Small food firms and contract packers still fill many shipping cases by hand. A maker of packing-line machinery wants to sell them a robotic top-load case packer. This guarded machine opens flat cases, seals the bottom, loads cartons from above in layers and closes the lid.

Runs are short, floor space is scarce, and one operator tends several machines. The cases are corrugated board, arrive flat with the side seam already glued, and must be sealed without tape. Cartons arrive in single file on a belt 850 mm above the floor. Full cases are lifted off by hand. The hall is dry, with card dust, and surfaces are wiped with mild detergent.

Customers keep such machines for fifteen years. The maker must be able to repair every moving axis from its own drawings and catalogue parts, so complete bought-in robots are ruled out.

The maker has a general fabrication, machining and assembly shop. Regional suppliers offer castings, forgings, mouldings, extrusions, printed parts, springs, gears, coatings and automation components.

| Item | Target or limit |
|---|---|
| Yearly volume | 20 machines |
| Works cost | €120,000 each |
| Cases | 465 mm long, 195 to 265 wide, 170 to 230 high |
| Cartons | 220 × 170 × 100 mm, two to a layer, up to two layers |
| Heaviest layer | 7 kg |
| Rate | 4 two-layer cases a minute |
| Flat cases on board | 15 minutes' running |
| Size change | 30 minutes, one person |
| Space, doors shut | 5.5 m long, 2.6 m deep, 2.9 m high |
| Mass | 1,800 kg |
| Supply | 400 V three-phase, 16 A, 7 kW; air at 6 bar |
| Safety | ISO 13857, ISO 14120, EN 60204-1; a stop must not drop the load |

---

**1. What one case asks**

Four cases a minute leave 15 s each, with two layers to load. A 7 kg layer and a 5 kg tool make 12 kg at the flange. A full case weighs up to 2 × 7 + 0.3 = 14.3 kg.

**2. Cartons run beside the cases**

Cases go straight from the erecting bay on the left, under the arm and closing head, to a roller slope on the right. The machine without its swinging panel is 4.06 m long. A carton belt in line would add its 2.3 m and break the 5.5 m limit, so it runs behind the case track, through a tunnel in the bay.

**3. One arm loads and also tucks**

The planned moves take 4.85 s for the first layer. The second takes 7.45 s, including indexing the case and tucking its trailing flap, which makes 12.3 s. The arm therefore has time to replace a separate flap kicker, which helps the cost aim. A gantry could load too, but its bridge would share the space over the track with the closing head and its hoses. An arm standing behind the track leaves the front free for two doors.

We build the arm from catalogue servos and reducers. The farthest carry needs 1,093 mm from shoulder to wrist; links of 600 mm, and 640 mm with a 200 mm offset, give 1,270 mm. Torques in N·m, with estimated link masses:

| Axis | Needed | Motor × ratio, before losses | Axis rated / peak |
|---|---|---|---|
| J1 | 400, for 20 rad/s² on 20 kg·m² | 4.2 × 120 = 504 | 410 / 1,030 |
| J2 | 220 to hold, of which 12 kg at 0.79 m is 93 | 4.2 × 121 = 508 | 410 / 1,030 |
| J3 | 145 to hold | 2.4 × 126 = 302 | 230 / 570 |
| J4 | 22 with the tool sideways | 0.64 × 80 = 51 | 38 / 115 |
| J5 | near 0 level, 22 sideways | 0.32 × 100 = 32 | 22 / 67 |
| J6 | 13, for 57 rad/s² on 0.23 kg·m² | 0.32 × 50.8 = 16 | 13 / 38 |

J5 has no margin with the load held sideways, so the arm carries layers level. Each reducer's own bearing carries the next link; at J5 a ball bearing in the wrist's other side shares the load. At J2, twelve M10 screws on a 108 mm circle hold about 4,500 N·m by friction.

The pedestal is welded to the floor plate over two 80 × 80 × 5 tubes, 194 mm apart. J2's peak puts 1,030 / 0.194 = 5.3 kN on each, in opposite directions. This alone bends them with about 33 MPa, against a yield of about 210 MPa for 304; fatigue at the welds has still to be worked out.

Eight 50 mm cups at −0.4 bar pull 8 × 1,963 mm² × 0.04 N/mm² = 628 N, against a layer's weight of 69 N.

**4. Flat cases stand on edge and are pulled open**

The feed's 432 mm stroke allows a stack of 438 mm, or 73 cases at 6 mm each. With 420 mm it would hold 71, and run half a minute short of the 15. The follower lies outside the guards. A 16 mm bore at 3.5 bar limits it to 70 N, under the 75 N of ISO 14120.

A cup head draws each case back 405 mm, then an arm swings its side open. The stopping place moves with case width, so the cylinder's own end cushion can't serve. An adjustable shock absorber takes 2.4 J of motion plus 690 N × 20 mm, about 16 J of its 25 J.

**5. The short flaps hang from the mandrel during gluing**

Tuckers could hold the short flaps up, but they would stand where the glue guns must pass. Two cups through the mandrel plate hold the flaps instead, and the tuckers swing away. Two twin-jet guns run 100 mm and lay four beads.

The long paddles then close and bear the mandrel. At 300 N, each takes 150 N at about 45 mm, or 7 N·m of its actuator's 15. The servo's 900 N peak would ask 20 N·m, so pressing force must be limited in the drive.

**6. Belts grip the sides, centred for every width**

A flighted chain would tie the cases to one pitch. Two side belts take them at any spacing, and also hold the case still while the lid is tucked. A right- and left-hand screw moves them equally, so the arm and head keep one centreline. An acetal strip backs each belt between pulleys, and the sponge face is squeezed 1 mm. Each drive gives 15 N·m / 0.052 m = 290 N.

**7. The lid needs one powered axis of its own**

A fixed shoe lays the leading flap, and the arm's tool tucks the trailing one. Bent rods lean the long flaps in, and a 25 mm cylinder at 5.5 bar presses them with 270 N.

Belts, magazine and head are set by self-locking hand screws. Motors would add three drives that work only between runs. The mandrel plate, press plate, rail strips and arm tool are change parts.

**8. Guards, air and cables**

- The stack closes the magazine's mouth, and the erector runs only while two photocells see it. These are ordinary 24 V ones, so the performance level they reach must be worked out, or safety-rated ones fitted.
- Seven coded switches and five stop buttons act through two channels. One button stands on the discharge tunnel's roof, as the next is over 2 m from where full cases are lifted off.
- The carton tunnel is 1,430 mm long, and its roof stands 118.5 mm above the belt, which clears the 100 mm cartons. Up to 120 mm, ISO 13857 asks for 850 mm of distance; for a higher mouth it tabulates none.
- The arm's ejector is fed ahead of the dump valve and has a check valve, so a stop keeps the load held.
- The arm's harness rises through the hollow waist and crosses J2 and J3 on their axes, where it only twists. Hose and wrist leads pass the hollow roll axis.
- The cabinet has gasketed doors and filtered cooling against card dust. Valves and air service unit hang outside it.

**9. Making, at twenty a year**

- **Frame:** 304 tube, mostly 3 mm wall, sawn and TIG welded; it wipes clean and keeps mass down.
- **Plates and brackets:** mostly 304, laser cut and folded, with no tooling to pay off. Rivet nuts give threads in thin walls.
- **Flat clear guards:** sawn polycarbonate. Holes are 2 mm oversize under large washers, to take up welding errors.
- **Bent clear guards:** PET, laser cut and bent hot.
- **Arm links:** A356 sand castings on an iron base. Die-casting tools would not pay at this volume, and milling hollow links from solid wastes metal. Sand asks for 1.5° draft, cored rooms and 3 mm on machined faces.
- **Wrist housing:** milled from 6061 block, as it is small and full of machined seats.
- **Arm covers:** sintered PA12, without moulds.
- **Bought:** servos, reducers, slides, cylinders, cups, glue equipment, belts, rollers and controls.

**10. Assembly and service**

1. Weld the cell, bay, magazine frame and floor stands.
2. Fit the glue slide, folders, pick slide, case feed and mandrel.
3. Fit the magazine guides, cabinet and carton belt.
4. Fit the side belts, closing head and melter.
5. Build the arm from its base outward, then lower it whole on to the pedestal.
6. Add panes, doors, feet and bay guards.
7. Add the discharge, boom and panel; run cables and test the stop circuit.

For service, the arm comes off at two keyed connectors, an air union and the lead of the encoders' backup cell. A light pan under the bay unscrews to clear dropped cases.

**11. Check against the brief**

| Target | Verdict |
|---|---|
| 20 a year | Served by laser cutting, welding and sand casting |
| €120,000 | Not costed, which must be done before release; served by hand settings, pneumatic axes and no kicker |
| Case sizes | Partly missed: belts move −15 to +20 mm each, magazine 70 mm, head down 60 mm. The blank of a case 265 mm wide and 230 high reaches 15 mm higher than the one drawn, and passes 8 mm under the top guard at its highest; a guard fixed for the drawn blank would limit that case to about 215 mm. From there the guard comes down 93 mm, to the lowest blanks. The mandrel's stroke ends at the case's bottom, so it can't stand higher; the cup head's tubes lie close over their arm, and pass about 5 mm under it. Change parts for other sizes are still to be drawn |
| Cartons | To be tested: two layers stand 200 mm high in the 230 mm case, and 170 mm cases take one; placing the first layer, the forearm passes only about 12 mm from the standing rear flap, and about 7 mm with the narrowest case at full height |
| 7 kg layer | To be tested; torques rest on estimated link masses, and J1 and J6 come close to their rated torque when accelerating, so the links must be weighed and the cycle's mean torques worked out |
| 4 cases a minute | To be tested; planned 60 / 12.3 = 4.9, if the next case moves in while the arm fetches its first layer |
| 15 minutes of cases | To be tested: the photocells stop the erector at about 13 cases, so a full stack runs (73 − 13) / 4 = 15 minutes, with none to spare, if the follower's 70 N can push the full stack's 24 kg in the size drawn, which needs a friction under 0.30. In the largest size, with blanks of 730 × 490 mm instead of 700 × 460, they weigh 26 kg and need a friction under 0.27. Count and friction must both be tested with real board |
| 30-minute change | To be tested |
| Sealing without tape | To be tested: the planned cycle presses the glued bottom for about 1 s and the lid for only about 0.3 s, in which the glue must set |
| Fifteen years, own repair | Repair is served by our drawings and catalogue parts; life isn't shown, and has to be worked out for reducers, bearings, castings and welds |
| Space | Met: 4.97 × 2.33 × 2.55 m at the panel's worst positions, within 5.5 × 2.6 × 2.9 m |
| 1,800 kg | To be weighed; estimated at 1,400 kg, possibly 1,600 |
| Electrical supply | To be measured; 6.95 kW if the melter's 3 kW includes the gun heaters, about 14 A. If not, three guns of 200 W make 7.55 kW, over the limit, and the heaters must be kept from all drawing at once |
| Air | Pressure is regulated to 5.5 bar, 0.5 under the supply; whether that covers the losses at full flow isn't shown, and air consumption has to be worked out |
| Safety | Missed at the discharge tunnel; the rest to be assessed, and load holding on a stop to be tested |

Weak spots:

- Lines much above 4 cases a minute need a second arm.
- A 14.3 kg case needs about 56 N to slide at a friction of 0.4. Whether the sponge belts grip that well must be tested.
- The discharge tunnel is longer than an arm's 850 mm reach, but its mouth exceeds the 120 mm openings that ISO 13857 tabulates. It needs its own risk assessment, and a safety light curtain, muted only for passing cases, at added cost. The curtain must stand at the tunnel's cell end, clear of waiting cases and of the hands that lift them off. There it is at most about 220 mm from the lid press, which a hand at 2 m/s covers in 0.11 s. Whether the press can stop within that time, or the tunnel must grow, has to be worked out, and so has the place of the muting sensors.
- Cell, bay and carton belt frame are one weldment 2.96 m long, which needs a wide way in.

Besides the change parts, I have yet to draw one change in the model that follows: the light curtain at the discharge. It must be made before release.

design.py (build123d, millimetres) builds the pieces and their assembly, and ends with product, the parts list, where each made piece names the folder of its shop programs. Part 1 of 8:

FILE: design.py
import math
from bisect import bisect
from collections import defaultdict
from contextlib import contextmanager
from functools import cache
from itertools import accumulate

from build123d import *

# Top-load case packer. Cases run along +x, the doors face -y; the origin lies under the cell's front left corner.

# ---- Standard screws: ISO 261 pitch, ISO 273 clearance hole, head diameter, head height, key. They are stainless A2-70; the alloy ones,
# on the arm's reducers, are class 12.9. All get thread locker, but for those that pass through a clear guard.
PITCH = {3: 0.5, 4: 0.7, 5: 0.8, 6: 1, 8: 1.25, 10: 1.5, 12: 1.75, 16: 2, 20: 2.5}
CLEARANCE = {3: 3.4, 4: 4.5, 5: 5.5, 6: 6.6, 8: 9, 10: 11, 12: 13.5, 16: 17.5}
SCREW_HEADS = {
    "Cap": ("ISO4762", {3: (5.5, 3, 2.5), 4: (7, 4, 3), 5: (8.5, 5, 4), 6: (10, 6, 5), 8: (13, 8, 6), 10: (16, 10, 8), 12: (18, 12, 10)}),
    "Button": ("ISO7380", {4: (7.6, 2.2, 2.5), 5: (9.5, 2.75, 3), 6: (10.5, 3.3, 4), 8: (14, 4.4, 5)}),
    "Hex": ("ISO4017", {6: (10, 4, 0), 8: (13, 5.3, 0), 10: (16, 6.4, 0), 12: (18, 7.5, 0)}),
    "Set": ("ISO4026", {3: (0, 0, 1.5), 4: (0, 0, 2), 5: (0, 0, 2.5), 6: (0, 0, 3), 8: (0, 0, 4)}),
    "Sunk": ("ISO10642", {6: (13.44, 3.72, 4)}),
}
SCREW_HEADS["Alloy"] = SCREW_HEADS["Cap"]
WASHERS = {  # what it is, and for each thread: bore, outside, thickness
    "Washer": ("large washer ISO 7093", {6: (6.4, 18, 1.6), 8: (8.4, 24, 2)}),
    "Thick washer": ("thick washer DIN 7349", {4: (4.3, 12, 1.6)}),
    "Hard washer": ("hardened washer, 300 HV, ISO 7089", {8: (8.4, 16, 1.6), 10: (10.5, 20, 2)}),
}
THIN_NUTS = {10: (16, 5), 16: (24, 8), 20: (30, 10)}  # ISO 4035: across flats, height
RIVET_NUTS, RIVET_NUT_PLAIN = {6: (9, 12)}, 4  # hole, and length as set; the length before the thread begins
PANE_PLAY = 2  # of the holes under large washers, which take up the welded frame's errors
SHIM_T = 2  # laminated shims, peeled to fit, take up these errors where a guide is fixed; leaves off a block's shim go under its washers
DOWEL_PLAY, REAM_STOCK = 0.03, 0.2
DRILL_POINT = 0.3  # of the diameter, at 118 degrees
LEAD_IN = 0.5  # a chamfer
SENSOR_HOLE, LEAD_HOLE, GROMMET_HOLE = 10, 14, 20  # for a sensor's lead, a stop button's, and a lead in a grommet
TRAVEL = 150  # how far a piece is brought in, unless its step says otherwise

# ---- Materials and finishes
STAINLESS = ("stainless steel 304", "brushed stainless steel")
DARK_STEEL = ("stainless steel 304", "#55565a paint")
BLACK_STEEL = ("stainless steel 304", "#1e1f22 paint")
ALUMINIUM = ("aluminium 6061-T6", "aluminium")
BLACK_ALUMINIUM = ("aluminium 6061-T6", "#1e1f22 paint")
SHEET_ALUMINIUM = ("aluminium 5052-H32", "aluminium")
CLEAR, BENT_CLEAR = ("PC", "clear"), ("PET", "clear")
WHITE_ACETAL = ("acetal (POM)", "white plastic")
BLACK_ACETAL = ("acetal (POM)", "black plastic")
YELLOW = "#f2c811 paint"

# ---- The case and its track. Other cases are 195 to 265 wide and 170 to 230 high, with blanks that reach up to 15 higher: both belts, the
# left blank guide, the head and the pick's shock absorber are wound to size, the ploughs, the top stop and the top guard are slid, and
# the mandrel's plate, the press plate, the rail strips and the arm's tool are changed.
CASE_L, CASE_W, CASE_H, CASE_T, CASE_WIDTHS, LOWEST_CASE = 465, 235, 230, 3, (195, 265), 170
FLAP = 115
TRACK_Y, TRACK_Z = 622, 745
OUTLET_W, OUTLET_TOP, OUTLET_R, OUTLET_LEAD_AT, OUTLET_STOP_LEAD_AT = 284, 1020, 10, (372, 680), (350, 680)  # the outlet is as wide as the inside of the tunnel

# ---- Bought slides, cylinders and screws
RODLESS = {  # name: width, height, carriage length, stroke, fixing holes from the carriage's middle at the start, grams, what it is
    "Magazine": (34, 22, 90, 432, (-90, 510), 1300, "rodless cylinder with ball guide, bore 16, stroke 432, fixed regulator 3.5 bar, two reed switches"),
    "Pick": (60, 54, 130, 420, (-160, 650), 5700, "rodless cylinder, bore 40, stroke 420, cushioned, two reed switches"),
    "Feed": (60, 46, 160, 750, (-125, 873), 6800, "rodless cylinder with heavy-duty ball guide (200 N m of pitch and yaw), bore 32, stroke 750, cushioned, two reed switches"),
    "Glue": (40, 34, 90, 100, (-90, 190), 1400, "rodless cylinder with ball guide, bore 25, stroke 100, cushioned, two reed switches"),
    "Mandrel": (70, 60, 150, 480, (-120, 600), 12500, "toothed-belt axis, stroke 480, with 400 W braked servo and 5:1 planetary gear"),
}
CARRIAGE_T, CYLINDER_FOOT_T = 14, 6
SHAFT_D, SHAFTS = 25, {"Pick": 800, "Magazine": 1000, "Track": 650}
BUSHING_L, BUSHING_W, BUSHING_RISE, BUSHING_HOLES, COLLAR_L = 130, 76, 26, (100, 54), 15  # SC25LUU, tapped M8
GUIDE_RAILS, GUIDE_W, GUIDE_H, GUIDE_BLOCK_L = {"Long": 350, "Short": 270}, 15, 28, 60  # the last: the length of one block
GUIDE_PITCH, GUIDE_STOP_L, GUIDE_BLOCK_W, GUIDE_HOLES, GUIDE_THREAD = 60, 16, 34, 26, 5  # HGH15CA, tapped M4 x 5; its screws enter 4.4
LEAD_SCREWS, LEAD_D, LEAD, JOURNAL_D, JOURNAL_L = {"Short": 500, "Long": 850, "Twin": 660}, 16, 4, 12, 105
LEAD_SET = "lead screw set Tr16x4, self-locking, with fixed bearing and nut blocks; the twin screw has a right and a left hand"
ROTARY_RISE, ROTARY_L, ROTARY_PCD, ROTARY_FOOT_T = 108, 70, 32, 9
ROTARY = "pneumatic rotary actuator, 90 degrees, 20 N m at 5.5 bar, cushioned, two reed switches"
HANDWHEEL_D, EYE_HOLES, LENS_UP = 150, 26, 28

# ---- Robot cell
CELL_W, CELL_D, CELL_TOP, CELL_UNDER = 1520, 1760, 2100, 180
POST, RAIL_H, WALL = 60, 100, 3
FLOOR, CEILING = CELL_UNDER + RAIL_H, CELL_TOP - RAIL_H
FLOOR_T, FLOOR_LAP = 4, 0.3  # its edges lap on to the round corners of the rails
BEARERS_Y = (280, TRACK_Y, 830, 1130)
ARM_BEARERS_Y, ARM_BEARER, ARM_BEARER_WALL = (1363, 1557), 80, 5  # under the walls of the arm's pedestal
MULLION_W, MULLION_D = 40, 50
MULLIONS_Y = (270, 1035)
TRANSOMS_Z, TRANSOM_HOLES = (610, 1052), (135, 590)
REAR_POST_X = 675
FOOT_D, FOOT_H, FOOT_STEM, FOOT_TOP, FOOT_BOSS_H = 115, 90, 20, 178, 40
CELL_FEET = ((80, 30), (1490, 30), (1490, 965), (30, 1150), (80, 1730), (900, 1730))
PANE_T, PANE_GAP, PANE_SET_BACK = 6, 6, 2
TAB_T, TAB_W, TAB_HOLE = 8, 30, 28
TABS_Z = (500, 930, 1360, 1790)
PARTITION_T, PARTITION_Y, PARTITION_Z, INFEED_GAP_Y = 2, 390, 1130, 1110
PARTITION_HOLE, FLOOR_HOLES = (1040, 1900), ((250, 1240), (1240, 84), (480, 1672))  # for cables
# ---- Doors, in the coordinates of their pivot
STILE_W, STILE_T, STILE_GAP = 80, 30, 10
DOOR_Z, DOOR_W, DOOR_T = (202, 2078), 733, 8
DOOR_H, DOOR_MID = DOOR_Z[1] - DOOR_Z[0], sum(DOOR_Z) / 2
DOOR_PIVOTS_X = (15, 1485, 735)
DOOR_SWING, DOOR_PLAY = 90, 1
DOOR_STOP_AT = (STILE_T / 2 + 6.5, -36)  # the open door meets the head of an M8 screw
PIVOT_D, BUSH_D, BUSH_FLANGE, LUG_T, STILE_CAP_T = 12, 16, 2, 10, 8
HANDLE_D, HANDLE_L, HANDLE_FROM_PIVOT, HANDLE_OUT, HANDLE_END_H, HANDLE_END_R, HANDLE_WALL = 30, 1260, 630, 70, 30, 18, 2
KEEPER_FROM_PIVOT, KEEPER_T, SWITCH_H, SWITCH_FOOT, SWITCH_SCREWS = 670, 12, 45, 10, [(-35, 20), (35, 20)]
LAMP_D, LAMP_L, LAMP_CAP_L, LAMP_AT = 45, 800, 26, (870, 100, 1928)
REAR_STOPS = ((150, 1288), (250, 1130), (150, 1130))  # along the rear wall: the stop outside, the stop inside, the reset button

# ---- Erecting bay
BAY_X, BAY_Y, BAY_TOP, BAY_UNDER, BAY_TUBE = (-1310, 0), (300, 1190), 2075, 195, 80
BAY_IN_X = (BAY_X[0] + BAY_TUBE, BAY_X[1] - BAY_TUBE)
BAY_CEILING = BAY_TOP - BAY_TUBE
CHEEK_T, CHEEK_TOP, TOE_Y, TOE_TOP, BAY_FOOT_IN = 8, 474, -75, 305, 37
BAY_FEET = tuple((x, y) for x in (BAY_IN_X[0] + BAY_FOOT_IN, BAY_IN_X[1] - BAY_FOOT_IN) for y in (0, 484, 1060))
# A pan shuts the bay from below, and a filler the slot between the posts on each side
PAN_T, PAN_LIP, PAN_PLAY, PAN_SCREWS_X, FILLER_T, FILLERS_Z = 2, 14, 2, (-1120, -655, -190), 1.5, (CHEEK_TOP, 262)
ROOF_X, ROOF_Y, ROOF_H, ROOF_T = (-1290, -700), (340, 1150), 88, 4
BOOM_SEAT_W, BOOM_SEAT_T = 160, 10
BAY_LAMP_AT = (-490, 420, 1935)
STOP_BOX_AT, HEADER_HOLE, END_STOP_AT = (-142, 50, 1288), (-130, 1860), (760, 1288)
STOP_LEAD_Y, CLIPS_Z, CLIP_OFF = (255, 150), (1760, 1480, 1200), 8  # the stop's lead runs behind the lift pane, round its edge and down the return pane
# The front is shut on both sides of the stack and under it; a shutter on the left guide follows the blanks' width
GUARD_Y, SIDE_GUARD_Z, SIDE_GUARD_TABS = 302, (550, 1500), (640, 1000, 1400)
LEFT_GUARD_X, RIGHT_GUARD_X, SHUTTER_Y, SHUTTER_W, SHUTTER_Z = (-1226, -965), (-212, -84), 280, 100, (592, 1103)
APRON_Z, APRON_RISE_X, APRON_RISE, APRON_HOLES = (FLOOR - POST, 578), (-815, -275), 30, ((-300, 450), (-180, 450))
# ---- Erector
ERECT_X, PICK_Y = -455, 335  # the middle of the erected case; the face of the first blank
CREASE_X, PICK_STROKE = ERECT_X - CASE_L / 2, round(TRACK_Y + CASE_W / 2 - PICK_Y + 0.4)
BED_X, BED_Y, BED_T, BED_Z = (-1130, -100), (355, 840), 8, 470
FOLDER_T, FOLDER_R, PADDLE_L, PADDLE_W, HOOK_W = 6, 164, 100, 130, 30
LONG_PADDLE_W, LONG_PADDLE_T, LONG_FOLDER_OFF = 420, 4, 20  # shut, the long paddles stand 1 above the skid
GUNS_X, GUN_Z, GUN_BAR_T, GLUE_SLIDE_Y = (-680, -330), 610, 8, 540  # each gun runs the length of a short flap
FEED_Y, FEED_X, PUSHER_FOOT_T, PUSHER_POST, PUSHER_Z = 386, -985, 8, 40, (TRACK_Z + 15, TRACK_Z + 155)
SLIDE_X, SLIDE_Y, SLIDE_Z, SLIDE_SHAFTS = -960, 500, 1510, 160
PICK_PLATE_Z, PICK_PLATE_L, OPENER_Z, PICK_ARM_Z = 1424, 140, 1124, (1132, 1192)
# The head's 2.4 J and the cylinder's 690 N over the absorber's stroke make 16 J. Its nose is the stop, and is set from 384 to 420 of the pick's stroke.
ABSORBER_D, ABSORBER_L, ABSORBER_STROKE, ABSORBER_Z, STRIKER_W, STRIKER_REACH = 20, 78, 20, PICK_PLATE_Z - 4, 40, 170
ABSORBER_PLATE_W, ABSORBER_PLATE_T, ABSORBER_SCREWS = 120, 12, (92, 28)
CUP_PLATE_Y, CUP_PLATE_T, CUP_D, CUP_PORT = PICK_Y + ROTARY_RISE, FOLDER_T, 60, (14, 16)  # port: from the plate, from the axis
CUPS_Z = (TRACK_Z + CUP_D / 2 + 10, TRACK_Z + LOWEST_CASE - CUP_D / 2 - 10)  # both rows lie between the creases of the lowest case
# The cups' lips meet the first blank 5 before the pick's front end, and their spring stems give so far. Vacuum then draws the bellows in by as
# much, which puts the blank on the opener's axis. The head's places are those at that end, and it stands where the lips just touch.
CUP_PRESS, CUP_STROKE, CUP_ROOT, CUP_PISTON = 5, 10, 66, (44, 50)
CUP_L, PICK_HEAD, PICK_BACK = ROTARY_RISE - CUP_PLATE_T + CUP_PRESS, Pos(0, CUP_PRESS, 0), PICK_STROKE - CUP_PRESS
MANDREL_Y, MANDREL_Z, MANDREL_AT, MANDREL_T, RAM_W, RAM_FOOT_T = 745, 1230, 1850, 5, 90, 8
RAM_EYE, HOLD_CUPS, HOLD_CUP_PROUD = (14, MANDREL_Z + 60), 344, 5.5  # two cups reach through the mandrel's plate, and hold the short flaps up
# ---- Magazine
MAG_X, MAG_FRONT, MAG_Z, MAG_T, CLEAT_T = (-1290, -60), -353, (505, 590), 8, 20
MAG_TUBES_Y, MAG_TUBE_TOP, MAG_SHAFTS_Y, MAG_SCREW_Y, MAG_SHAFT_Z = (-325, 270), 580, (-220, 170), -5, 556
BLANK_X, BLANK_Z, STACK = (CREASE_X - CASE_W, CREASE_X + CASE_L), TRACK_Z - FLAP, 102
MAG_WIDTH_RANGE, GUIDE_T, GUIDE_PLAY, BLANK_T = (CASE_W - CASE_WIDTHS[1], CASE_W - CASE_WIDTHS[0]), 4, 2, 2 * CASE_T
STRIP_W, STRIP_T, STRIP_Y, STRIP_SCREWS_Y, RETAINER_OVER = 40, 20, (-260, PICK_Y), (-235, 35, 310), 4
STACK_EYES_Y, STACK_EYES_Z = 255, (24, 146)  # the erector runs only while both see the stack, which shuts the magazine's mouth
FRONT_BOLT_X, FRONT_HOLES_X, RIGHT_GUIDE_FRONT, GUIDE_NOSE_W, GUIDE_NOSE_TOP = -180, (-230, -140, -120, -100), -280, 45, 155
FOLLOWER_X, FOLLOWER_T, FOLLOWER_REACH, FOLLOWER_BACK = -545, 6, 149, STACK - BLANK_T  # it can follow the stack to the last blank
LIFT_RAILS_X, LIFT_RAILS_Z, LIFT_PANE_Z, LIFT_BLOCK_Z = (-1270, -80), (796, 1790), (1110, 1806), 1195
RAIL_TUBE_WALL = 4  # of the tubes that the guide rails and the sensor box are screwed to
STAY_D, STAY_OFF, STAY_Y, STAY_Z, GUARD_SENSOR_Z = 15, 10, 262, (830, 1290), 1740
# The top guard shuts the gap behind the lift pane, 8 over the blanks, and is let down on to lower ones (ISO 13857)
TOP_GUARD_Z, TOP_GUARD_DROP, TOP_GUARD_PLAY, TOP_GUARD_CLAMPS_X, TOP_GUARD_SCREW_Z = (1113, 1250), 93, 3, (-1000, -350), 1143
TOP_GUARD_SET = 15  # how far it is let down from its highest place for the case drawn
TOP_GUARD_BACK, TOP_GUARD_STEPS = 298, ((-1064, 286), (-885, 276))  # its rear edge steps forward, up to each x, at the left guard and the shutter
RAIL_FILLER_Z, HANDLE_X, HANDLE_SCREWS = 1004, -1220, 120
# ---- Cabinet
CABINET_X, CABINET_D, CABINET_Z, CABINET_T, CABINET_SIDE_T = (-1310, -10), 400, (195, 1995), 2, 2.5
MOUNTING_T, FRAME_T, FRAME_RIM, CENTRE_POST, RIB_W = 4, 3, 57, 120, 70
HINGE_IN, HINGE_OUT, HINGES_Z, CABINET_SWING = 27, 14, (-700, 0, 700), 90  # the doors' axis, from the side and from the frame
LEAF_FROM, LEAF_LAP, LEAF_GAP, LEAF_LIP, GASKET_T, GASKET_W = 12, 18, 5.5, 25, 8, 14  # the gasket is squeezed by 31%
LATCH_IN, LATCHES_Z, CAM_L, CAM_T, FAN_HOLE, FAN_AT = 28, HINGES_Z, 44, 4, 125, (280, -660)
CABINET_FEET = ((-1150, 1520), (-170, 1520))
ENTRIES_X, ENTRIES_Z, ENTRY_W = ((-1070, -840), (-560, -220)), {"Lower": 610, "Upper": 1900}, 50
INLETS_X, INLET_Y = {"dump valve": -1170, "mains": -80}, 1380
# No air enters the cabinet (EN 60204-1): the service unit hangs outside its left wall, and the valves outside its back, in the bay
AIR_UNIT_AT, VALVES_AT, AIR_HOLE = (1390, 830), (-1000, 1200), (1060, 660)
CONTROLS = {  # name: width, height, depth, place on the plate, grams, what it is
    "Isolator": (90, 110, 120, (sum(CABINET_X) / 2, 1750), 700, "main isolator 400 V 32 A, three poles"),
    "Breaker bank": (250, 90, 75, (-400, 1750), 1600, "circuit breakers 400 V, 16 A to 2 A, on a 35 mm rail"),
    "Power supply": (110, 130, 125, (-780, 1750), 1300, "power supply 400 V to 24 V 20 A, with four electronic fuses"),
    "Contactor pair": (110, 90, 100, (-1000, 1750), 900, "two safety contactors 400 V 18 A, 24 V coils"),
    "Logic controller": (380, 120, 105, (-450, 1450), 1800, "logic controller 24 V with input and output cards"),
    "Safety relay": (70, 110, 115, (-780, 1450), 400, "safety controller 24 V, category 3"),
    "Network switch": (60, 130, 100, (-1000, 1450), 450, "industrial Ethernet switch 24 V, 8 ports"),
    "Servo drive": (70, 240, 200, (-300, 1100), 2300, "servo drive 400 V 1 kW with safe torque-off and brake output"),
    "Inverter bank": (240, 170, 170, (-600, 1100), 3600, "two servo drives and an inverter, 400 V 0.4 kW each, with safe torque-off"),
    "Valve island": (300, 110, 90, None, 2700, "valve island 24 V, IP65, 16 valves with regulators and exhaust silencers, and a vacuum ejector with filter and vacuum switch"),
    "Arm controller": (370, 260, 200, (-930, 820), 18000, "six-axis drive unit 400 V 2.5 kW, with brake outputs, safe zones and two-channel stop and fence inputs"),
    "Air service unit": (240, 200, 90, None, 1900, "lockable hand valve, filter, regulator 5.5 bar, branch with check valve, and monitored dump valve, G1/2"),
    "Terminal row": (500, 70, 55, (-450, 750), 1200, "terminal blocks and earth bar on a 35 mm rail"),
}

# ---- Side belts
PULLEY_D, PULLEY_Z, PULLEYS_X, BELT_T, BELT_Z = 104, (750, 805), (110, 1440), 8, (753, 803)
BELT_SQUEEZE, SPINE_W, SPINE_IN, WEAR_SCREWS = 1, 80, 70, (30, 410, 780, 1160)  # a wear strip on the spine backs the belt from pulley to pulley; its soft face stands 6 proud of deck and cover
BELT_OFF = CASE_W / 2 + BELT_T - BELT_SQUEEZE + PULLEY_D / 2
DECK_Z, DECK_W, SPINE_H, DRIVE_SHAFT_D, KEY_W, KEYWAY_TO = (738, 748), 108, 60, 20, 6, 12.8
IDLER_BEARING = (20, 47, 20.6)  # 3204
# A jack screw slides each idler: the path goes from 2955 to 3023, for a belt of 2970 +-15 that runs 0.6% stretched
IDLER_SLIDE, JACK_BLOCK, JACK_LUG_X, JACK_DROP, JACK_L = (-18, 16), (40, 30, 25), (36, 46), 16, 50
TRACK_LEGS_X, TRACK_SHAFT_Z, TRACK_STAND_Y, TRACK_SCREW_AT, TRACK_RANGE = (420, 1150), 395, 260, (305, 190), tuple(limit / 2 for limit in MAG_WIDTH_RANGE)
GREY_BEAM_Z = (617, 677)
SKID_X, SKID_POSTS_X, RAMP_L, RAMP_DROP = (-110, 1500), (150, 1300), 75, 12
TRACK_EYES_X, TRACK_EYE_Z, SENSOR_BOX_X = (540, 860, 1410), 824, 940  # they find the case's leading end: for the arm, the glue and the press
CASE_AT, CASE_INDEX = 335, 537  # where it is loaded; how much further it stands for the trailing flap
# ---- Closing head
COLUMN_X, COLUMNS_Y, COLUMN_TOP = 1400, (280, 1130), 1285
HEAD_BEAM_Z, HEAD_BLOCK_Z, HEAD_BLOCK_PITCH, HEAD_RANGE, HANGER_T = (1165, 1265), 1130, 110, (-60, 100), 8
HANGER_X = COLUMN_X - GUIDE_H - SHIM_T
HOOD_X, HOOD_Z, HOOD_W, HOOD_T, HOOD_HOLE_X = 752, (1158, 1323), 164, 4, 250
HOOD_COVER_X, HOOD_COVER_Z, HOOD_COVER_T, HOOD_COVER_SCREWS = (910, 1110), (1158, 1314), 2, (150, (1174, 1242))
SHOE_Z, SHOE_POST_X, SHOE_POST_T, TOP_GUN_Z = 980, 900, 8, 1020
PRESS_X, PRESS_STROKE, PRESS_L, PRESS_W, PRESS_LOW = 1242, 125, 455, 190, TRACK_Z + CASE_H - 3  # it lands on the case before its stroke ends
PLOUGH_D, PLOUGH_R, PLOUGH_FOOT_T, PLOUGH_SCREWS = 12, 30, 6, (38, 88)  # its front end slides in the hood's wall, its foot in slots
PLOUGH_PATH = ((860, HOOD_W / 2 - 25, 1190), (860, 170, 1190), (860, 170, 1070), (1030, 150, 1040), (1160, 107, 1000), (1332, 107, 1000), (1332, 107, HEAD_BEAM_Z[0] - PLOUGH_FOOT_T))  # y from the track's middle
ADJUSTER_X, ADJUSTER_Y, ADJUSTER_H, ADJUSTER_T, ADJUSTER_PULLEY_D = 1038, 170, 140, 5, 38
HEAD_SCREW_X = HANGER_X + BUSHING_RISE
MELTER_AT, GLUE_OUTLETS_X = (950, 1330), (50, 100, 150)
# ---- Product infeed
INFEED_X, INFEED_Y, INFEED_Z, INFEED_W, DRUM_D, INFEED_LEGS_X = (-1380, 930), 990, 850, 190, 80, (-1100, 130, 760)
INLET_X, INLET_TOP, INLET_T, INLET_SCREWS_Z = (-1440, -10), INFEED_Z + 120, 1.5, INFEED_Z - 17
STUB_D, STUB_FLATS, STUB_L = 20, 14, 16  # the drum motor's shaft ends lie in slots, and its lead leaves through the rear one
TAKE_UP = 12  # the idler drum slides so far each way to tension the belt
PRODUCT_L, PRODUCT_W, PRODUCT_H, LAYER_LIFT = 220, 170, 100, 500
#.
INFEED_EYES_X, GATE_X, GATE_STROKE, GATE_BODY, GATE_YOKE, GATE_BRACKET_T = (800, 500), 290, 30, (83, 67, 36), (80, (4, 20), 30), 4
# ---- Discharge, in the coordinates of its slope: x down along the tops of the rollers
SLOPE, SLOPE_AT, SLOPE_L, SLOPE_W = 9, (1536, TRACK_Y, 746), 1100, 272
CASE_LIFT = -1.2
ROLLER_D, ROLLER_PITCH, ROLLERS, ROLLER_AXLE = 50, 75, 14, 12
SLOPE_RAIL_Z, TUNNEL_H, TUNNEL_OFF, TUNNEL_FROM, END_LIP = (-68, -15), 275, 6, -6, 10  # the tunnel begins 3 from the outlet's pane
TRAY_T, TRAY_Z = 2, -62  # a tray shuts the tunnel under the rollers
STANDS_X, STAND_TUBE, STAND_UNDER, STAND_RUNG_Z, STAND_W, LEG_CAP_T, GUSSET_SCREWS = (1670, 2470), 40, 125, 335, 250, 20, (-40, -90)

# ---- Boom and operator panel
BOOM_ROOT, BOOM_TURN, BOOM_L, BOOM_Z, BOOM_W, BOOM_H, BOOM_RANGE = (-950, 925), -116, 1180, 2218, 60, 70, (-60, 20)
PANEL_W, PANEL_H, PANEL_D, PANEL_TOP, PANEL_TURN, PANEL_RANGE = 420, 400, 110, 1600, 45, (-90, 90)
SCREEN_W, SCREEN_H, SCREEN_Z = 320, 250, -160
LEGEND_W, LEGEND_H, LEGEND_Z, BUTTON_PITCH, BUTTON_HOLE = 205, 72, -335, 76, 22.5
PUSH_BUTTONS = {"Start": "#1d7a46", "Halt": "#d8232a", "Reset": "#1f3f9e"}
TIERS, TIER_D, TIER_H, BEACON_STEM = {"Green": "#19c36a", "Amber": "#ff9426", "Red": "#ee2f45"}, 56, 60, 112
COLLAR_H, KNUCKLE, BEACON_X, BOOM_CHAMFER, SPIGOT_IN = 52, 70, -10, 12, WALL + 0.1

# ---- Six-axis arm, 12 kg, reach 1420. In each link's coordinates x is forward, y to the side and z up.
ARM_AT, ARM_TURN = (328, 1460, 412), -90
SHOULDER_OUT, SHOULDER_UP, UPPER_ARM_L, ELBOW_OFFSET, FOREARM_L, WRIST_L = 150, 450, 600, 200, 640, 100
POSE = dict(J1=-1, J2=3, J3=32, J4=12, J5=42, J6=-11)
ARM_CLEAR = {"J2": -20}
ARM_RANGES = dict(J1=(-170, 170), J2=(-90, 160), J3=(-265, 180), J4=(-190, 190), J5=(-140, 140), J6=(-360, 360))
DRAFT, ALLOWANCE, PRINT_L = 1.5, 3, 30
PEDESTAL_W, PEDESTAL_PLATE, PEDESTAL_T, PEDESTAL_WALL = 200, 320, 20, 6
BASE_W, BASE_HOLES, BASE_FOOT, BASE_H, BASE_D, BASE_REAR, SOCKET_Z = 283, 250, 20, 170, 280, -160, 72
SOCKET_OPENING, SOCKET_PLATE_T, AIR_INLET_AT = (96, 84), 6, (24, -33)
CONNECTORS = {  # on the plate: place, the housing's length, its screws' pitch, its cut-out, grams
    "Power": ((-22, 0), 113, 103, 82, 420, "rectangular connector size 16B, 32 poles of 16 A at 500 V, two to a phase for J1 and J2"),
    "Signal": ((24, 21), 80, 70, 52, 280, "rectangular connector size 6B, 24 poles of 10 A, shielded"),
}
HOUSING_W, HOUSING_H, HOUSING_FLANGE_T, HOOD_H = 43, 29, 7, 72  # the flange with its gasket
STOP_LUG_T, STOP_NOSE, STOP_LUG_SCREWS, STOP_POST_T, STOP_POST_W = 12, (185, 24), (-142, 40), 20, (140, 28)  # J1 meets them at 171 degrees
TURRET_FLOOR, TURRET_FACES, J1_MOTOR_X = (200, 226), (-50, 50), -85
ARM_FACE, ARM_PARTING, ARM_BOSS, ARM_HOLES_Z, ARM_HOLE_D = -76, -118, -94, (170, 416, 493), 36
SIDE_PRINT_Z, HARNESS_HOLE = 470, 24
ARM_HUBS = {0: (192, -168, 130, 152), UPPER_ARM_L: (156, -152, 100, 120)}  # outside, cover face, opening, cover screws
ELBOW_FACES, ELBOW_REAR, J4_SEAT, ELBOW_NOSE, J4_MOTOR_DROP, PUMP_Z, PUMP_BOSSES_X, HOSE_HOLE_X = (-54, 50), -70, 118, 136, 36.4, 284, (25, 80), -32
SHROUD_Y, SHROUD_SCREWS, PLUG_Y, ELBOW_PLUGS = 72, ((70, 48), (74, 92)), 70, (((40, 140), 26), ((62, 226), 14))
FOREARM_START, FORK_FACES, J5_MOTOR_AT, WRIST_PULLEY_D, WRIST_BELT_Y = 138, (-50, 52), (480, 8), 28, 67
WRIST_X, WRIST_W, WRIST_Z, WRIST_FLOOR, J6_MOTOR_DROP = (-24, 68), 66, (-54, 38), 56, 27
TOOL_L, TOOL_W, ADAPTER_T, TOOL_PLATE_T, TOOL_BODY_T, TOOL_PCD = 430, 215, 12, 6, 44, 40  # ISO 9409-1-40-4-M6
PLENUM, CUP_POCKET, TOOL_CUP_H, TOOL_CUP_STUD = (160, 375, 14), (195, 410, 18), 24, 12
SEAL_CORD, SEAL_GROOVE, SEAL_PATH = 3, (4, 2.3), (172, 387, 18)  # the cord is squeezed by 23%
BELT_TAKE_UP = 1.5
# Lofts: place along the link, the section's limits across and along the mould's pull, its fullness, and the parting
TURRET_ROWS = [(212, 54, 118, -60, 60, 4, 0), (255, 54, 152, -56, 56, 4, 0), (335, 50, 230, -49, 49, 5, 0), (420, 38, 262, -46, 46, 6, 0), (562, 38, 262, -46, 46, 6, 0)]
TURRET_ROOM = [(240, 66, 128, -36, 36, 3, 0), (285, 66, 168, -36, 36, 4, 0), (345, 62, 222, -30, 34, 5, 0), (420, 52, 248, -28, 33, 6, 0), (548, 52, 248, -28, 33, 6, 0)]
UPPER_ARM_ROWS = [(20, -80, 80, -162, -80, 4, -118), (120, -74, 74, -164, -80, 4, -118), (300, -60, 60, -158, -80, 4, -118), (480, -50, 50, -150, -80, 4, -118), (580, -54, 54, -147, -82, 4, -118)]
UPPER_ARM_ROOM = [(50, -70, 70, -152, -90, 4, -118), (120, -67, 67, -157, -87, 4, -118), (300, -53, 53, -151, -87, 4, -118), (480, -43, 43, -143, -87, 4, -118), (566, -45, 45, -138, -90, 4, -118)]
ELBOW_ROWS = [(-76, 114, 270, -58, 58, 5, 0), (0, 106, 276, -64, 64, 5, 0), (65, 104, 277, -68, 68, 4, 0), (122, 110, 274, -68, 68, 3, 0)]
ELBOW_ROOM = [(-56, 124, 258, -50, 50, 4, 0), (0, 116, 261, -55, 55, 4, 0), (50, 114, 261, -58, 58, 4, 0), (100, 122, 261, -51, 51, 3, 0)]
NECK_ROWS = [(-86, -86, 86, -47, 47, 6, 0), (20, -86, 86, -47, 47, 6, 0), (85, -68, 98, -49, 49, 5, 0), (150, -56, 96, -50, 50, 5, 0)]
NECK_ROOM = [(-76, -76, 76, -35, 35, 6, 0), (20, -76, 76, -35, 35, 6, 0), (85, -57, 86, -39, 39, 5, 0), (165, -46, 80, -40, 40, 4, 0)]
FOREARM_ROWS = [(130, -57, 57, -57, 57, 2.1, 0), (175, -58, 58, -58, 58, 2.2, 0), (260, -58, 58, -55, 55, 3, 0), (345, -58, 57, -51, 51, 3, 0)]
FOREARM_ROOM = [(165, -48, 48, -48, 48, 2.1, 0), (200, -49, 49, -49, 49, 2.3, 0), (270, -42, 42, -47, 47, 3, 0), (330, -33, 32, -44, 44, 3, 0), (385, -32, 31, -43, 43, 3, 0)]
DRIVE_CHEEK = [(300, 30, 52, -34, 34, 3, 0), (360, 34, 56, -44, 44, 4, 0), (480, 36, 56, -46, 46, 5, 0), (570, 36, 56, -44, 44, 5, 0), (690, 36, 56, -50, 50, 5, 0)]
IDLE_CHEEK = [(300, -53, -30, -34, 34, 3, 0), (360, -57, -36, -43, 43, 4, 0), (470, -55, -38, -41, 41, 4, 0), (560, -54, -37, -29, 29, 4, 0), (672, -54, -37, -32, 32, 4, 0)]
SHROUD_ROWS = [(-58, 96, 152, 24, 120, 3, 72), (0, 92, 158, 20, 124, 3, 72), (70, 92, 164, 22, 122, 3, 72), (122, 96, 166, 28, 116, 3, 72)]
SERVOS = {  # frame, flange, stator, brake and encoder lengths, pilot, hole circle, shaft, shaft's length, screw, grams, what it is
    "Large": (110, 12, 98, 32, 34, 95, 130, 19, 40, "Alloy M8x30", 6800, "AC servo motor 200 V 1.3 kW, 4.2 N m, 24 V brake, absolute encoder"),
    "Medium": (80, 8, 100, 32, 34, 70, 90, 14, 32, "Cap M6x20", 3400, "AC servo motor 200 V 750 W, 2.4 N m, 24 V brake, absolute encoder"),
    "Small": (60, 7, 66, 26, 26, 50, 70, 9, 26, "Cap M4x16", 1400, "AC servo motor 200 V 200 W, 0.64 N m, 24 V brake, absolute encoder"),
    "Mini": (40, 5, 52, 18, 17, 30, 46, 8, 20, "Alloy M3x12", 650, "AC servo motor 200 V 100 W, 0.32 N m, 24 V brake, absolute encoder"),
}
SHAFT_KEYS, KEY_FROM = {19: (6, 2.5), 14: (5, 2), 9: (3, 1.2), 8: (2, 0.8)}, 9  # width, how far it stands out
REDUCERS = {  # z runs from the seat toward the output. Case (d, from, to), output, bore, input (d, from, to, off the axis), motor, grams, ratio, kind
    "Waist": ([(262, 0, 16), (226, -50, 0)], (206, -50, 30), 60, (28, 2, 50, 85), "Large", 21000, 120, "hollow cycloidal reducer with input gear and main bearings"),
    "Shoulder": ([(190, 0, 14), (156, -42, 0)], (138, -42, 26), 0, (28, -94, -12, 0), "Large", 9500, 121, "cycloidal reducer with main bearings, size 40, 412 N m rated, 1030 peak"),
    "Elbow": ([(150, 0, 12), (122, -40, 0)], (106, -40, 22), 0, (21, -99, -14, 0), "Medium", 4700, 126, "cycloidal reducer with main bearings, size 25, 245 N m rated, 612 peak"),
    "Roll": ([(140, 0, 10), (116, -38, 0)], (104, -34, 20), 30, (15, -183, -35.5, J4_MOTOR_DROP), "Small", 3300, 80, "hollow strain wave reducer 50:1, size 25, 51 N m rated, 127 peak, with crossed roller bearing, behind a spur stage 1.6:1 with a splined quill"),
    "Bend": ([(74, -5, 0), (56, 0, 17)], (46, -5, 20.5), 0, (12, -22, 12, 0), None, 520, 100, "strain wave reducer with crossed roller bearing, size 17, 31 N m rated, 70 peak"),
    "Flange": ([(70, 0, 27), (28, -3, 0)], (50, 10, 32), 16, (11, -8, 9.5, 27), "Mini", 640, 50.8, "hollow cycloidal reducer 13:1, 20 N m rated, 45 peak, with crossed roller bearing, behind a spur stage 3.9:1"),
}
FLANGE_SCREWS = [(u, v) for u in (-15, 15) for v in (-26, 26)]
ROLL_GEARS, ROLL_BOSS = (102, -46), (32, -68)  # J4's spur stage: its housing, and the boss with its pinion's two bearings
# The outputs of both strain wave reducers are tapped, and are screwed from the link's side: J4 12 x M5, J5 6 x M5
ROLL_SCREWS, ROLL_FLANGE_T, ROLL_FLANGE_SCREWS, ROLL_FLANGE_SUNK, ROLL_DOWELS = 50, 12, 88, 5.5, (80, 2, 67.5)
BEND_SCREWS, BEND_WALL, BEND_ACCESS = 26, 5.5, 35
WRIST_BEARING, TRUNNION_D, TRUNNION_PILOT, TRUNNION_SCREWS = (25, 37, 7), 56, 38, 47  # 6805
BOARD_L, BOARD_W, BOARD_T, BOARD_R, BOARD_HOLES, BOARD_PLUGS_Y, BOARD_STANDOFF = 60, 44, 1.6, 2, (52, 36), 17, 12
CELL_PLUGS_X = (-8, 8)  # for the cell in use and for the new one
CELL_SIZE, BACKUP_BOX, BOARD_X, BACKUP_HOLE_X, BACKUP_SCREWS = (34, 61.5), 140, -37, 11, 160  # on the pedestal's side

# ======================================================================================================================
# Features
# ======================================================================================================================
X, Y, Z = Vector(1, 0, 0), Vector(0, 1, 0), Vector(0, 0, 1)
AXIS = {"x": X, "y": Y, "z": Z}
ADD, CUT, KEEP = Mode.ADD, Mode.SUBTRACT, Mode.INTERSECT


def span(size):
    """A pair is from and to; a single size is centred."""
    return tuple(sorted(size)) if isinstance(size, tuple) else (-size / 2, size / 2)


def mid(pair):
    return sum(pair) / 2


def long(pair):
    return abs(pair[1] - pair[0])


def grid(us, vs):
    return [(u, v) for u in us for v in vs]


def both(size, about=0):
    return (about - size / 2, about + size / 2)


def polar(radius, angle):
    return (radius * math.cos(math.radians(angle)), radius * math.sin(math.radians(angle)))


def ring(d, count, start=0, about=(0, 0)):
    """Points on a pitch circle."""
    return [(about[0] + u, about[1] + v) for u, v in (polar(d / 2, start + 360 * k / count) for k in range(count))]


def spot(axis, level, u, v):
    """The point (u, v) of a sketch across that axis: y and z across x, x and z across y, x and y across z."""
    return Vector({"x": (level, u, v), "y": (u, level, v), "z": (u, v, level)}[axis])


def across(axis, level):
    plane = {"x": Plane.YZ, "y": Plane.XZ, "z": Plane.XY}[axis]
    return Plane(spot(axis, level, 0, 0), plane.x_dir, plane.z_dir)


def prism(axis, corners, length, mode=ADD):
    """Extrudes an outline; a corner's third number is its radius."""
    start, end = span(length)
    with BuildSketch(across(axis, start), mode=Mode.PRIVATE) as outline:
        Polygon(*[c[:2] for c in corners], align=None)
        for u, v, *radius in corners:
            if radius and radius[0]:
                fillet(outline.vertices().sort_by_distance((u, v, 0))[0], radius[0])
    extrude(outline.sketch, end - start, dir=AXIS[axis], mode=mode)


def block(x, y, z, r=0, along="z", mode=ADD):
    """Extrudes a rectangle, with corners of radius r round the axis named."""
    sides = dict(x=span(x), y=span(y), z=span(z))
    start, end = sides.pop(along)
    u, v = sides.values()
    with BuildSketch(across(along, start), mode=Mode.PRIVATE) as outline:
        with Locations((mid(u), mid(v))):
            RectangleRounded(long(u), long(v), r) if r else Rectangle(long(u), long(v))
    extrude(outline.sketch, end - start, dir=AXIS[along], mode=mode)


def disc(axis, d, length, at=((0, 0),), mode=ADD):
    """Extrudes a circle at each point."""
    start, end = span(length)
    with BuildSketch(across(axis, start), mode=Mode.PRIVATE) as outline:
        with Locations(*at):
            Circle(d / 2)
    extrude(outline.sketch, end - start, dir=AXIS[axis], mode=mode)


def bore(axis, d, length, at=((0, 0),)):
    disc(axis, d, length, at, CUT)


def slot(axis, width, a, b, length, mode=CUT):
    """Extrudes a round-ended slot between two centres."""
    start, end = span(length)
    with BuildSketch(across(axis, start), mode=Mode.PRIVATE) as outline:
        SlotCenterPoint((Vector(a) + Vector(b)) / 2, b, width)
    extrude(outline.sketch, end - start, dir=AXIS[axis], mode=mode)


def spun(axis, outline, at=(0, 0), mode=ADD):
    """Revolves a half section, given as (diameter, place along the axis)."""
    origin, along = spot(axis, 0, *at), AXIS[axis]
    outward = X if axis != "x" else Y
    with BuildSketch(Plane(origin, outward, outward.cross(along)), mode=Mode.PRIVATE) as half:
        Polygon(*[(d / 2, h) for d, h in outline], align=None)
    revolve(half.sketch, Axis(origin, along), mode=mode)


def pin(axis, d, length, at=(0, 0), c=LEAD_IN):
    """A round with a lead-in at both ends."""
    a, b = span(length)
    spun(axis, [(0, a), (d - 2 * c, a), (d, a + c), (d, b - c), (d - 2 * c, b), (0, b)], at)


def box_tube(axis, x, y, z, wall=3):
    """Hollow section, corner radius twice the wall."""
    block(x, y, z, 2 * wall, axis)
    inside = [span(s) if a == axis else (span(s)[0] + wall, span(s)[1] - wall) for a, s in zip("xyz", (x, y, z))]
    block(*inside, wall, axis, CUT)


def folded(axis, path, t, length, r=None):
    """Sheet of thickness t on the left of the path, bent at each corner with the inside radius r."""
    r = r or t
    points = [Vector(p) for p in path]
    ways = [(b - a).normalized() for a, b in zip(points, points[1:])]
    face, back = [], []
    for k, p in enumerate(points):
        before, after = ways[max(k - 1, 0)], ways[min(k, len(ways) - 1)]
        left = Z.cross(before + after) / (1 + before.dot(after)) * t
        turn = before.cross(after).Z
        radii = (0, 0) if abs(turn) < 1e-6 else (r + t, r) if turn > 0 else (r, r + t)
        face.append((p.X, p.Y, radii[0]))
        back.append((p.X + left.X, p.Y + left.Y, radii[1]))
    prism(axis, face + back[::-1], length)


# ======================================================================================================================
# The list of pieces, and the layout that places them. A screw in the layout gives its holes to the pieces that it joins.
# ======================================================================================================================
PIECES, PLACES, BODIES, JOINS, ORDER = {}, defaultdict(list), {"frame": []}, [], []
JOINTS, DRIVES, STOPS, COUPLES, FOLLOWERS, CABLES = [], [], [], [], [], []
SERIES, HOLES, TAPPED, DOWELS = (defaultdict(list) for _ in range(4))
NOW = dict(place=Location(), body="frame", steps=ORDER, unit=None)


def title(function):
    return function.__name__.removeprefix("make_").replace("_", " ").capitalize()


def made(stuff, **more):
    def enter(function):
        PIECES[title(function)] = dict(folder=function.__name__.removeprefix("make_"), material=stuff[0], finish=stuff[1], **more)
        return function
    return enter


def buy(piece, name, finish=None, grams=None, **more):
    PIECES[piece] = {k: v for k, v in dict(bought=name, finish=finish, grams=grams, **more).items() if v}


def bought(*entry, **more):
    def enter(function):
        buy(title(function), *entry, **more)
        return function
    return enter


def thread(d, start, end, male=False, pitch=None):
    return {"male": male, "d": d, "pitch": pitch or PITCH[d], "from": [round(v, 3) for v in start], "to": [round(v, 3) for v in end]}


def hole_tool(seat, steps):
    """A stepped hole, given as (diameter, depth under the seat)."""
    half = Face(Wire.make_polygon([(0, 0, -steps[0][1]), *[(size / 2, 0, -depth) for size, depth in steps]]))
    return Solid.revolve(half, 360, Axis.Z).moved(seat)


def screw_holes(part, name):
    """Hole series: clearance holes where the layout's screws pass through this piece, tapped holes where they end in it, reamed ones for dowels."""
    blank, tools, seen = part.part, [], set()
    HOLES[name], TAPPED[name] = [], []
    for seat, d, length, hole in SERIES[name]:
        top, down = seat.position, -Plane(seat).z_dir
        depths = sorted({round((p - top).dot(down), 4) for p, _ in blank.find_intersection_points(Axis(top, down))})
        walls = [(a, b) for a, b in zip(depths[::2], depths[1::2]) if b > 0.01]
        assert walls, f"a screw at {top} misses {name}"
        mouth, far = walls[0]
        if hole == "reamed":
            core, full = d - REAM_STOCK, length + 1
            steps = [(d + DOWEL_PLAY, mouth - 0.5), (d + DOWEL_PLAY, full), (core, full), (core, full + 1), (0, full + 1 + DRILL_POINT * core)]
            tools.append(hole_tool(seat, steps))
            HOLES[name].append(dict(at=top + down * mouth, along=down, d=core, tap=0, blind=True, depth=full + 1 - mouth, ream=(d + DOWEL_PLAY, full - mouth)))
            continue
        pitch, core, tapped = PITCH[d], d - PITCH[d], not hole
        full = math.ceil(length + 1.5 * pitch)
        floor = math.ceil(full + 2 * pitch)
        if not tapped:
            steps = [(hole, mouth - 0.5), (hole, far + 0.5 * (far < length - 1)), (0, far + 0.5 * (far < length - 1))]
        elif far < floor + DRILL_POINT * core + 1.5:
            steps, full = [(d, mouth - 0.5), (d, far + 0.5), (0, far + 0.5)], far
        else:
            steps = [(d, mouth - 0.5), (d, full), (core, full), (core, floor), (0, floor + DRILL_POINT * core)]
        key = tuple(round(v, 1) + 0 for v in (*(top + down * (mouth + min(far, steps[-1][1])) / 2), d))
        if key in seen:
            continue
        seen.add(key)
        tools.append(hole_tool(seat, steps))
        blind = tapped and full < far
        HOLES[name].append(dict(at=top + down * mouth, along=down, d=hole or core, tap=d * tapped, blind=blind, depth=(floor if blind else far) - mouth, thread=full - mouth))
        if tapped:
            TAPPED[name].append(thread(d, top + down * mouth, top + down * full))
    if tools:
        add(tools, mode=CUT)


def point(*p):
    """A point of the present station, in the machine's frame."""
    return [round(v, 4) for v in (NOW["place"] * Pos(*p)).position]


def heading(way):
    return [round(v, 7) + 0 for v in (NOW["place"] * Pos(way)).position - NOW["place"].position]


def facing(origin, way, x_way=None):
    return Location(Plane(origin=origin, x_dir=x_way, z_dir=way))


@contextmanager
def station(place=Location(), body=None, **more):
    """What is put inside stands in these coordinates, and moves with this body."""
    before = dict(NOW)
    NOW.update(place=NOW["place"] * place, body=body or NOW["body"], **more)
    yield
    NOW.update(before)


def step(copies, way, travel):
    """way: where the copies come from, or a list of straight moves from their place outward."""
    route = {"path": [heading(move) for move in way]} if isinstance(way, list) else {"from": heading(way), "travel": travel}
    NOW["steps"].append({"put": copies, **route})


@contextmanager
def aside(name, way=Z, travel=TRAVEL):
    """A group that is built on the bench and fitted whole."""
    steps = []
    with station(steps=steps):
        yield
    NOW["steps"].append({"group": name, "steps": steps})
    step(["@" + name], way, travel)


@contextmanager
def together(way=Z, travel=TRAVEL):
    """The parts of one bought unit, or pieces that don't touch each other, go in at one step."""
    copies = []
    with station(unit=copies):
        yield
    step(copies, way, travel)


def put(piece, place=(0, 0, 0), way=Z, on=None, travel=TRAVEL, in_place=None, **joins):
    """Places a copy, which comes from that way; joins: weld=[copies], press=[copies] and so on."""
    PLACES[piece].append(NOW["place"] * (place if isinstance(place, Location) else Pos(*place)))
    copy = f"{piece}-{len(PLACES[piece])}"
    BODIES.setdefault(on or NOW["body"], []).append(copy)
    if in_place:
        NOW["steps"].append({"put": [copy], "in_place": in_place})
    elif NOW["unit"] is None:
        step([copy], way, travel)
    else:
        NOW["unit"].append(copy)
    JOINS.extend([copy, other, kind] for kind, others in joins.items() for other in ([others] if isinstance(others, str) else others))
    return copy


def place_of(copy):
    piece, _, number = copy.rpartition("-")
    return PLACES[piece][int(number) - 1]


def drilled(piece, copy, d, length, hole=None):
    """Gives the piece a hole for that screw: tapped, or plain of that size."""
    SERIES[piece.rpartition("-")[0]].append((place_of(piece).inverse() * place_of(copy), d, length, hole))


def step_of(copy, steps):
    """The list of steps that fits this copy, and the step's number."""
    for k, entry in enumerate(steps):
        if found := step_of(copy, entry["steps"]) if "group" in entry else copy in entry["put"] and (steps, k):
            return found


def rivet_nuts(d, mouths, way, wall):
    """They are set as soon as the thin wall stands, before anything covers it."""
    name, steps = f"Rivet nut M{d}", []
    buy(name, f"stainless rivet nut M{d}, flush head", "stainless steel", material="stainless steel", threads=[thread(d, (0, 0, -RIVET_NUT_PLAIN), (0, 0, -RIVET_NUTS[d][1]))])
    with station(steps=steps, body=next(body for body, members in BODIES.items() if wall in members)), together(way, 15):
        for mouth in mouths:
            put(name, facing(mouth, way), crimp=wall)
    earlier, k = step_of(wall, NOW["steps"]) or step_of(wall, ORDER)
    earlier.insert(k + 1, *steps)

def screws(kind, side, level, points, *pieces, on=None, singly=False, outward=None, washer=False, grip=None, recess=0):
    """Screws such as "Cap M6x16", their heads on that side ("+z") at that level; they pass through the pieces and end in the last.
    In a tight place they come singly; outward: they come from the side, so far clear of their holes and from so far out.
    grip: the last piece is a thin wall, so far under that level, and has rivet nuts. recess: how much further they come in.
    washer: its kind, or True for a large one."""
    head, size = kind.split()
    d, length = map(int, size[1:].split("x"))
    name, way = f"{head} screw {size}", AXIS[side[1]] * int(side[0] + "1")
    grade, finish = (" 12.9", "blackened steel") if head == "Alloy" else ("", "stainless steel")
    PIECES[name] = {"bought": f"{SCREW_HEADS[head][0]} {size}{grade}", "finish": finish}
    seats = [spot(side[1], level, *p) for p in points]
    middle = sum(seats, Vector()) / len(seats)
    side_ways = [outward and (seat - middle).normalized() * outward[1] for seat in seats]
    if grip:
        rivet_nuts(d, [seat - way * grip for seat in seats], way, pieces[-1])
    if washer:
        washer = "Washer" if washer is True else washer
        sold_as, sizes = WASHERS[washer]
        buy(f"{washer} M{d}", f"{sold_as} M{d}", "stainless steel")
        with station() if outward else together(way, 10 + recess):
            for seat, side_way in zip(seats, side_ways):
                put(f"{washer} M{d}", facing(seat, way), [way * outward[0], side_way] if outward else way, on)
        seats = [seat + way * sizes[d][2] for seat in seats]
    if outward:
        copies = [put(name, facing(seat, way), [way * (length + outward[0]), side_way], on) for seat, side_way in zip(seats, side_ways)]
    else:
        with station() if singly else together(way, length + 5 + recess):
            copies = [put(name, facing(seat, way), way, on, length + 12 + recess) for seat in seats]
    for copy in copies:
        for piece in pieces[:-1]:
            drilled(piece, copy, d, length, d + PANE_PLAY if washer and head != "Alloy" else CLEARANCE[d])
        for piece in pieces[-1:]:
            drilled(piece, copy, d, length, grip and RIVET_NUTS[d][0])
    return copies


def studs(name, d, length, side, level, points, into, wall=None, carries=None):
    """Bought parts that screw in by a stud of their own, or pass a wall of that thickness and take a nut; carries: the unit's moving part."""
    way = AXIS[side[1]] * int(side[0] + "1")
    with together(way, length + 5):
        places = [facing(spot(side[1], level, *p), way, X) for p in points]
        copies = [put(name, place) for place in places]
        for place in places if carries else ():
            put(carries, place, on=f"{carries.lower()}-{len(PLACES[carries]) + 1}")
    for copy, p in zip(copies, points):
        drilled(into, copy, d, length, wall and d + 0.5)
        if wall:
            lock_nut(d, facing(spot(side[1], level, *p) - way * wall, way), -way, length)
    return copies


def dowel(d, length, side, level, at, pressed, link, on=None):
    """Is pressed half its length into one piece, and clocks the link that lies on that side ("+z") of it."""
    name, way = f"Dowel {d}x{length}", AXIS[side[1]] * int(side[0] + "1")
    buy(name, f"ISO2338 {d}x{length}")
    copy = put(name, facing(spot(side[1], level, *at) - way * (length / 2), way), way, on, length + 5, press=pressed)
    DOWELS[pressed.rpartition("-")[0]].append((place_of(pressed).inverse() * place_of(copy), d, length))
    SERIES[link[0]].append((link[1].inverse() * NOW["place"] * facing(spot(side[1], level, *at), -way), d, length / 2, "reamed"))


def joint(name, kind, on, moves, at, axis, limits=None, **more):
    JOINTS.append(dict(name=name, type=kind, on=on, moves=moves, at=point(*at), axis=heading(axis), **({"range": list(limits)} if limits else {}), **more))


def drive(name, fixed, moving, rated, peak, speed, **more):
    DRIVES.append(dict(joint=name, by=[fixed, moving], rated=rated, peak=peak, speed=speed, **more))


def stop(name, at, *between):
    STOPS.append(dict(joint=name, at=at, between=list(between)))


def held(body, place, *corners):
    """Corners of a cable that move with this body, given in its coordinates."""
    return [(body, (place * Pos(*corner)).position) for corner in corners]


def cable(kind, *corners, r=None):
    """Straight runs between the corners, with a bend of radius r at each."""
    d, finish = kind
    bodies, points = zip(*[c if isinstance(c[0], str) else ("frame", Vector(c)) for c in corners])
    runs = [b - a for a, b in zip(points, points[1:])]
    ways = [run.normalized() for run in runs]
    backs = [0, *((r or 4 * d) * math.tan(math.radians(a.get_angle(b) / 2)) for a, b in zip(ways, ways[1:])), 0]
    room = [run.length / max(a + b, 1) for run, a, b in zip(runs, backs, backs[1:])]
    backs = [0, *(back * min(1, a, b) for back, a, b in zip(backs[1:], room, room[1:])), 0]
    through = []
    for k, way in enumerate(ways):
        ends = [(bodies[k], points[k] + way * backs[k]), (bodies[k + 1], points[k + 1] - way * backs[k + 1])]
        ends = ends if (ends[1][1] - ends[0][1]).length > 2 else [ends[k > 0]]
        through += [[body, [round(v, 2) for v in at], [round(v, 4) + 0 for v in way]] for body, at in ends]
    CABLES.append(dict(d=d, finish=finish, through=through))


def couple(follows, driver, *between, **more):
    COUPLES.append(dict(follows=follows, drive=driver, between=list(between), **more))


def lock_nut(d, place, way=Z, travel=70):
    """A thin nut, drawn up against the face at that place."""
    buy(f"Lock nut M{d}", f"ISO4035 M{d}", "stainless steel")
    return put(f"Lock nut M{d}", place * Pos(0, 0, -THIN_NUTS[d][1]), way, travel=travel)


def copies(name, shape):
    return [place * shape for place in PLACES[name]]


# ======================================================================================================================
# Lofted links
# ======================================================================================================================
def link_section(x, y0, y1, z0, z1, n, mid, slope, side):
    """The outline across X at x: y0 to y1 wide at height mid, z0 to z1 high. n: 2 an ellipse, 3 full, 6 nearly square; (above, below) if they differ. Both halves lean in from mid by slope, the draft."""
    y, half, edges = (y0 + y1) / 2, (y1 - y0) / 2, []
    for high, power in zip((z1 - mid, z0 - mid), n if isinstance(n, tuple) else (n, n)):
        if abs(high) < 1e-6:
            edges.append(Edge.make_line((x, y1, mid), (x, y0, mid)))
            continue
        lean = min(slope * abs(high), 0.6 * half)
        turns = [k * math.pi / 400 for k in range(401)]
        rise = [abs(math.sin(t)) ** (2 / power) if 0 < k < 400 else 0 for k, t in enumerate(turns)]
        fine = [Vector(x, y + (half - lean * r) * math.copysign(abs(math.cos(t)) ** (2 / power), math.cos(t)), mid + high * r) for t, r in zip(turns, rise)]
        run = [0, *accumulate((b - a).length for a, b in zip(fine, fine[1:]))]
        spots = [(bisect(run, s := run[-1] * k / 12) - 1, s) for k in range(1, 12)]
        points = [fine[0], *(fine[i] + (fine[i + 1] - fine[i]) * ((s - run[i]) / (run[i + 1] - run[i])) for i, s in spots), fine[-1]]
        ways = [Vector(0, -lean, way * high).normalized() * (run[-1] / 12) for way in (1, -1)]
        edges.append(Edge.make_spline(points, ways, parameters=list(range(13)), scale=False))
    return Wire([edges[side < 0], Edge.make_line((x, y0, mid), (x, y1, mid))] if side else edges)


def rounded(s, depth, how):
    """Rows that close the end s over depth: a "dome", a barrel about "y" or "z" (which narrows at its tip, for draft), or "flat" with an edge of that radius."""
    x, y0, y1, z0, z1, n, mid = s
    y, out = (y0 + y1) / 2, []
    for f in (0.12, 0.2, 0.3, 0.4, 0.5, 0.6, 0.7, 0.8, 0.87, 0.93, 0.97, 0.99, 1):
        fy, fz = {"dome": (f, f), "y": (1, f), "z": (f, 1 - (1 - f) ** 4 * 1.3), "flat": (1, 1)}[how]
        edge = abs(depth) * (1 - f) * (how == "flat")
        out.append((x + depth * (1 - math.sqrt(1 - f * f)), y + (y0 - y) * fy + edge, y + (y1 - y) * fy - edge, mid + (z0 - mid) * fz + edge, mid + (z1 - mid) * fz - edge, n, mid))
    return out


def even(rows):
    """Rows at even steps, on curves that pass through the given ones and never overshoot them: a loft through uneven sections bulges."""
    flat = [(*r[:5], *(r[5] if isinstance(r[5], tuple) else (r[5], r[5])), r[6]) for r in rows]
    steps = [math.hypot(b[0] - a[0], max(abs(v - u) for u, v in zip(a[1:5], b[1:5]))) for a, b in zip(flat, flat[1:])]
    rates = [[(v - u) / h for u, v in zip(a, b)] for a, b, h in zip(flat, flat[1:], steps)]
    slopes = [rates[0], *([2 * p * q / (p + q) if p * q > 0 else 0 for p, q in zip(a, b)] for a, b in zip(rates, rates[1:])), rates[-1]]
    out, count = [], min(max(round(sum(steps) / 15), 20), 40)
    for i in range(count):
        s, k = i * sum(steps) / (count - 1), 0
        while k < len(steps) - 1 and s > steps[k]:
            s, k = s - steps[k], k + 1
        t, h = s / steps[k], steps[k]
        r = [(1 + 2 * t) * (1 - t) ** 2 * a + t * (1 - t) ** 2 * h * p + t * t * (3 - 2 * t) * b + t * t * (t - 1) * h * q for a, b, p, q in zip(flat[k], flat[k + 1], slopes[k], slopes[k + 1])]
        out.append((*r[:5], (r[5], r[6]), r[7]))
    return out


def laid(rows, wall, start, end, past):
    rows = [(*r[:5], r[5] if len(r) > 5 else 2.5, r[6] if len(r) > 6 else (r[3] + r[4]) / 2) for r in rows]
    if wall:
        slope = lambda k, i: (rows[min(k + 1, len(rows) - 1)][i] - rows[max(k - 1, 0)][i]) / (rows[min(k + 1, len(rows) - 1)][0] - rows[max(k - 1, 0)][0])
        rows = [(r[0], *(r[i] + wall * math.hypot(1, slope(k, i)) * (1 if i % 2 else -1) for i in range(1, 5)), *r[5:]) for k, r in enumerate(rows)]
    for way, how in ((1, start), (-1, end)):
        first, rest = (rows[0], rows[1:]) if way > 0 else (rows[-1], rows[-2::-1])
        first = (first[0] + way * (wall if how else -past * bool(wall)), *first[1:])
        rows = ((rounded(first, way * max(how[0] - wall, 1), how[1]) if how else [first]) + rest)[::way]
    return even(rows)
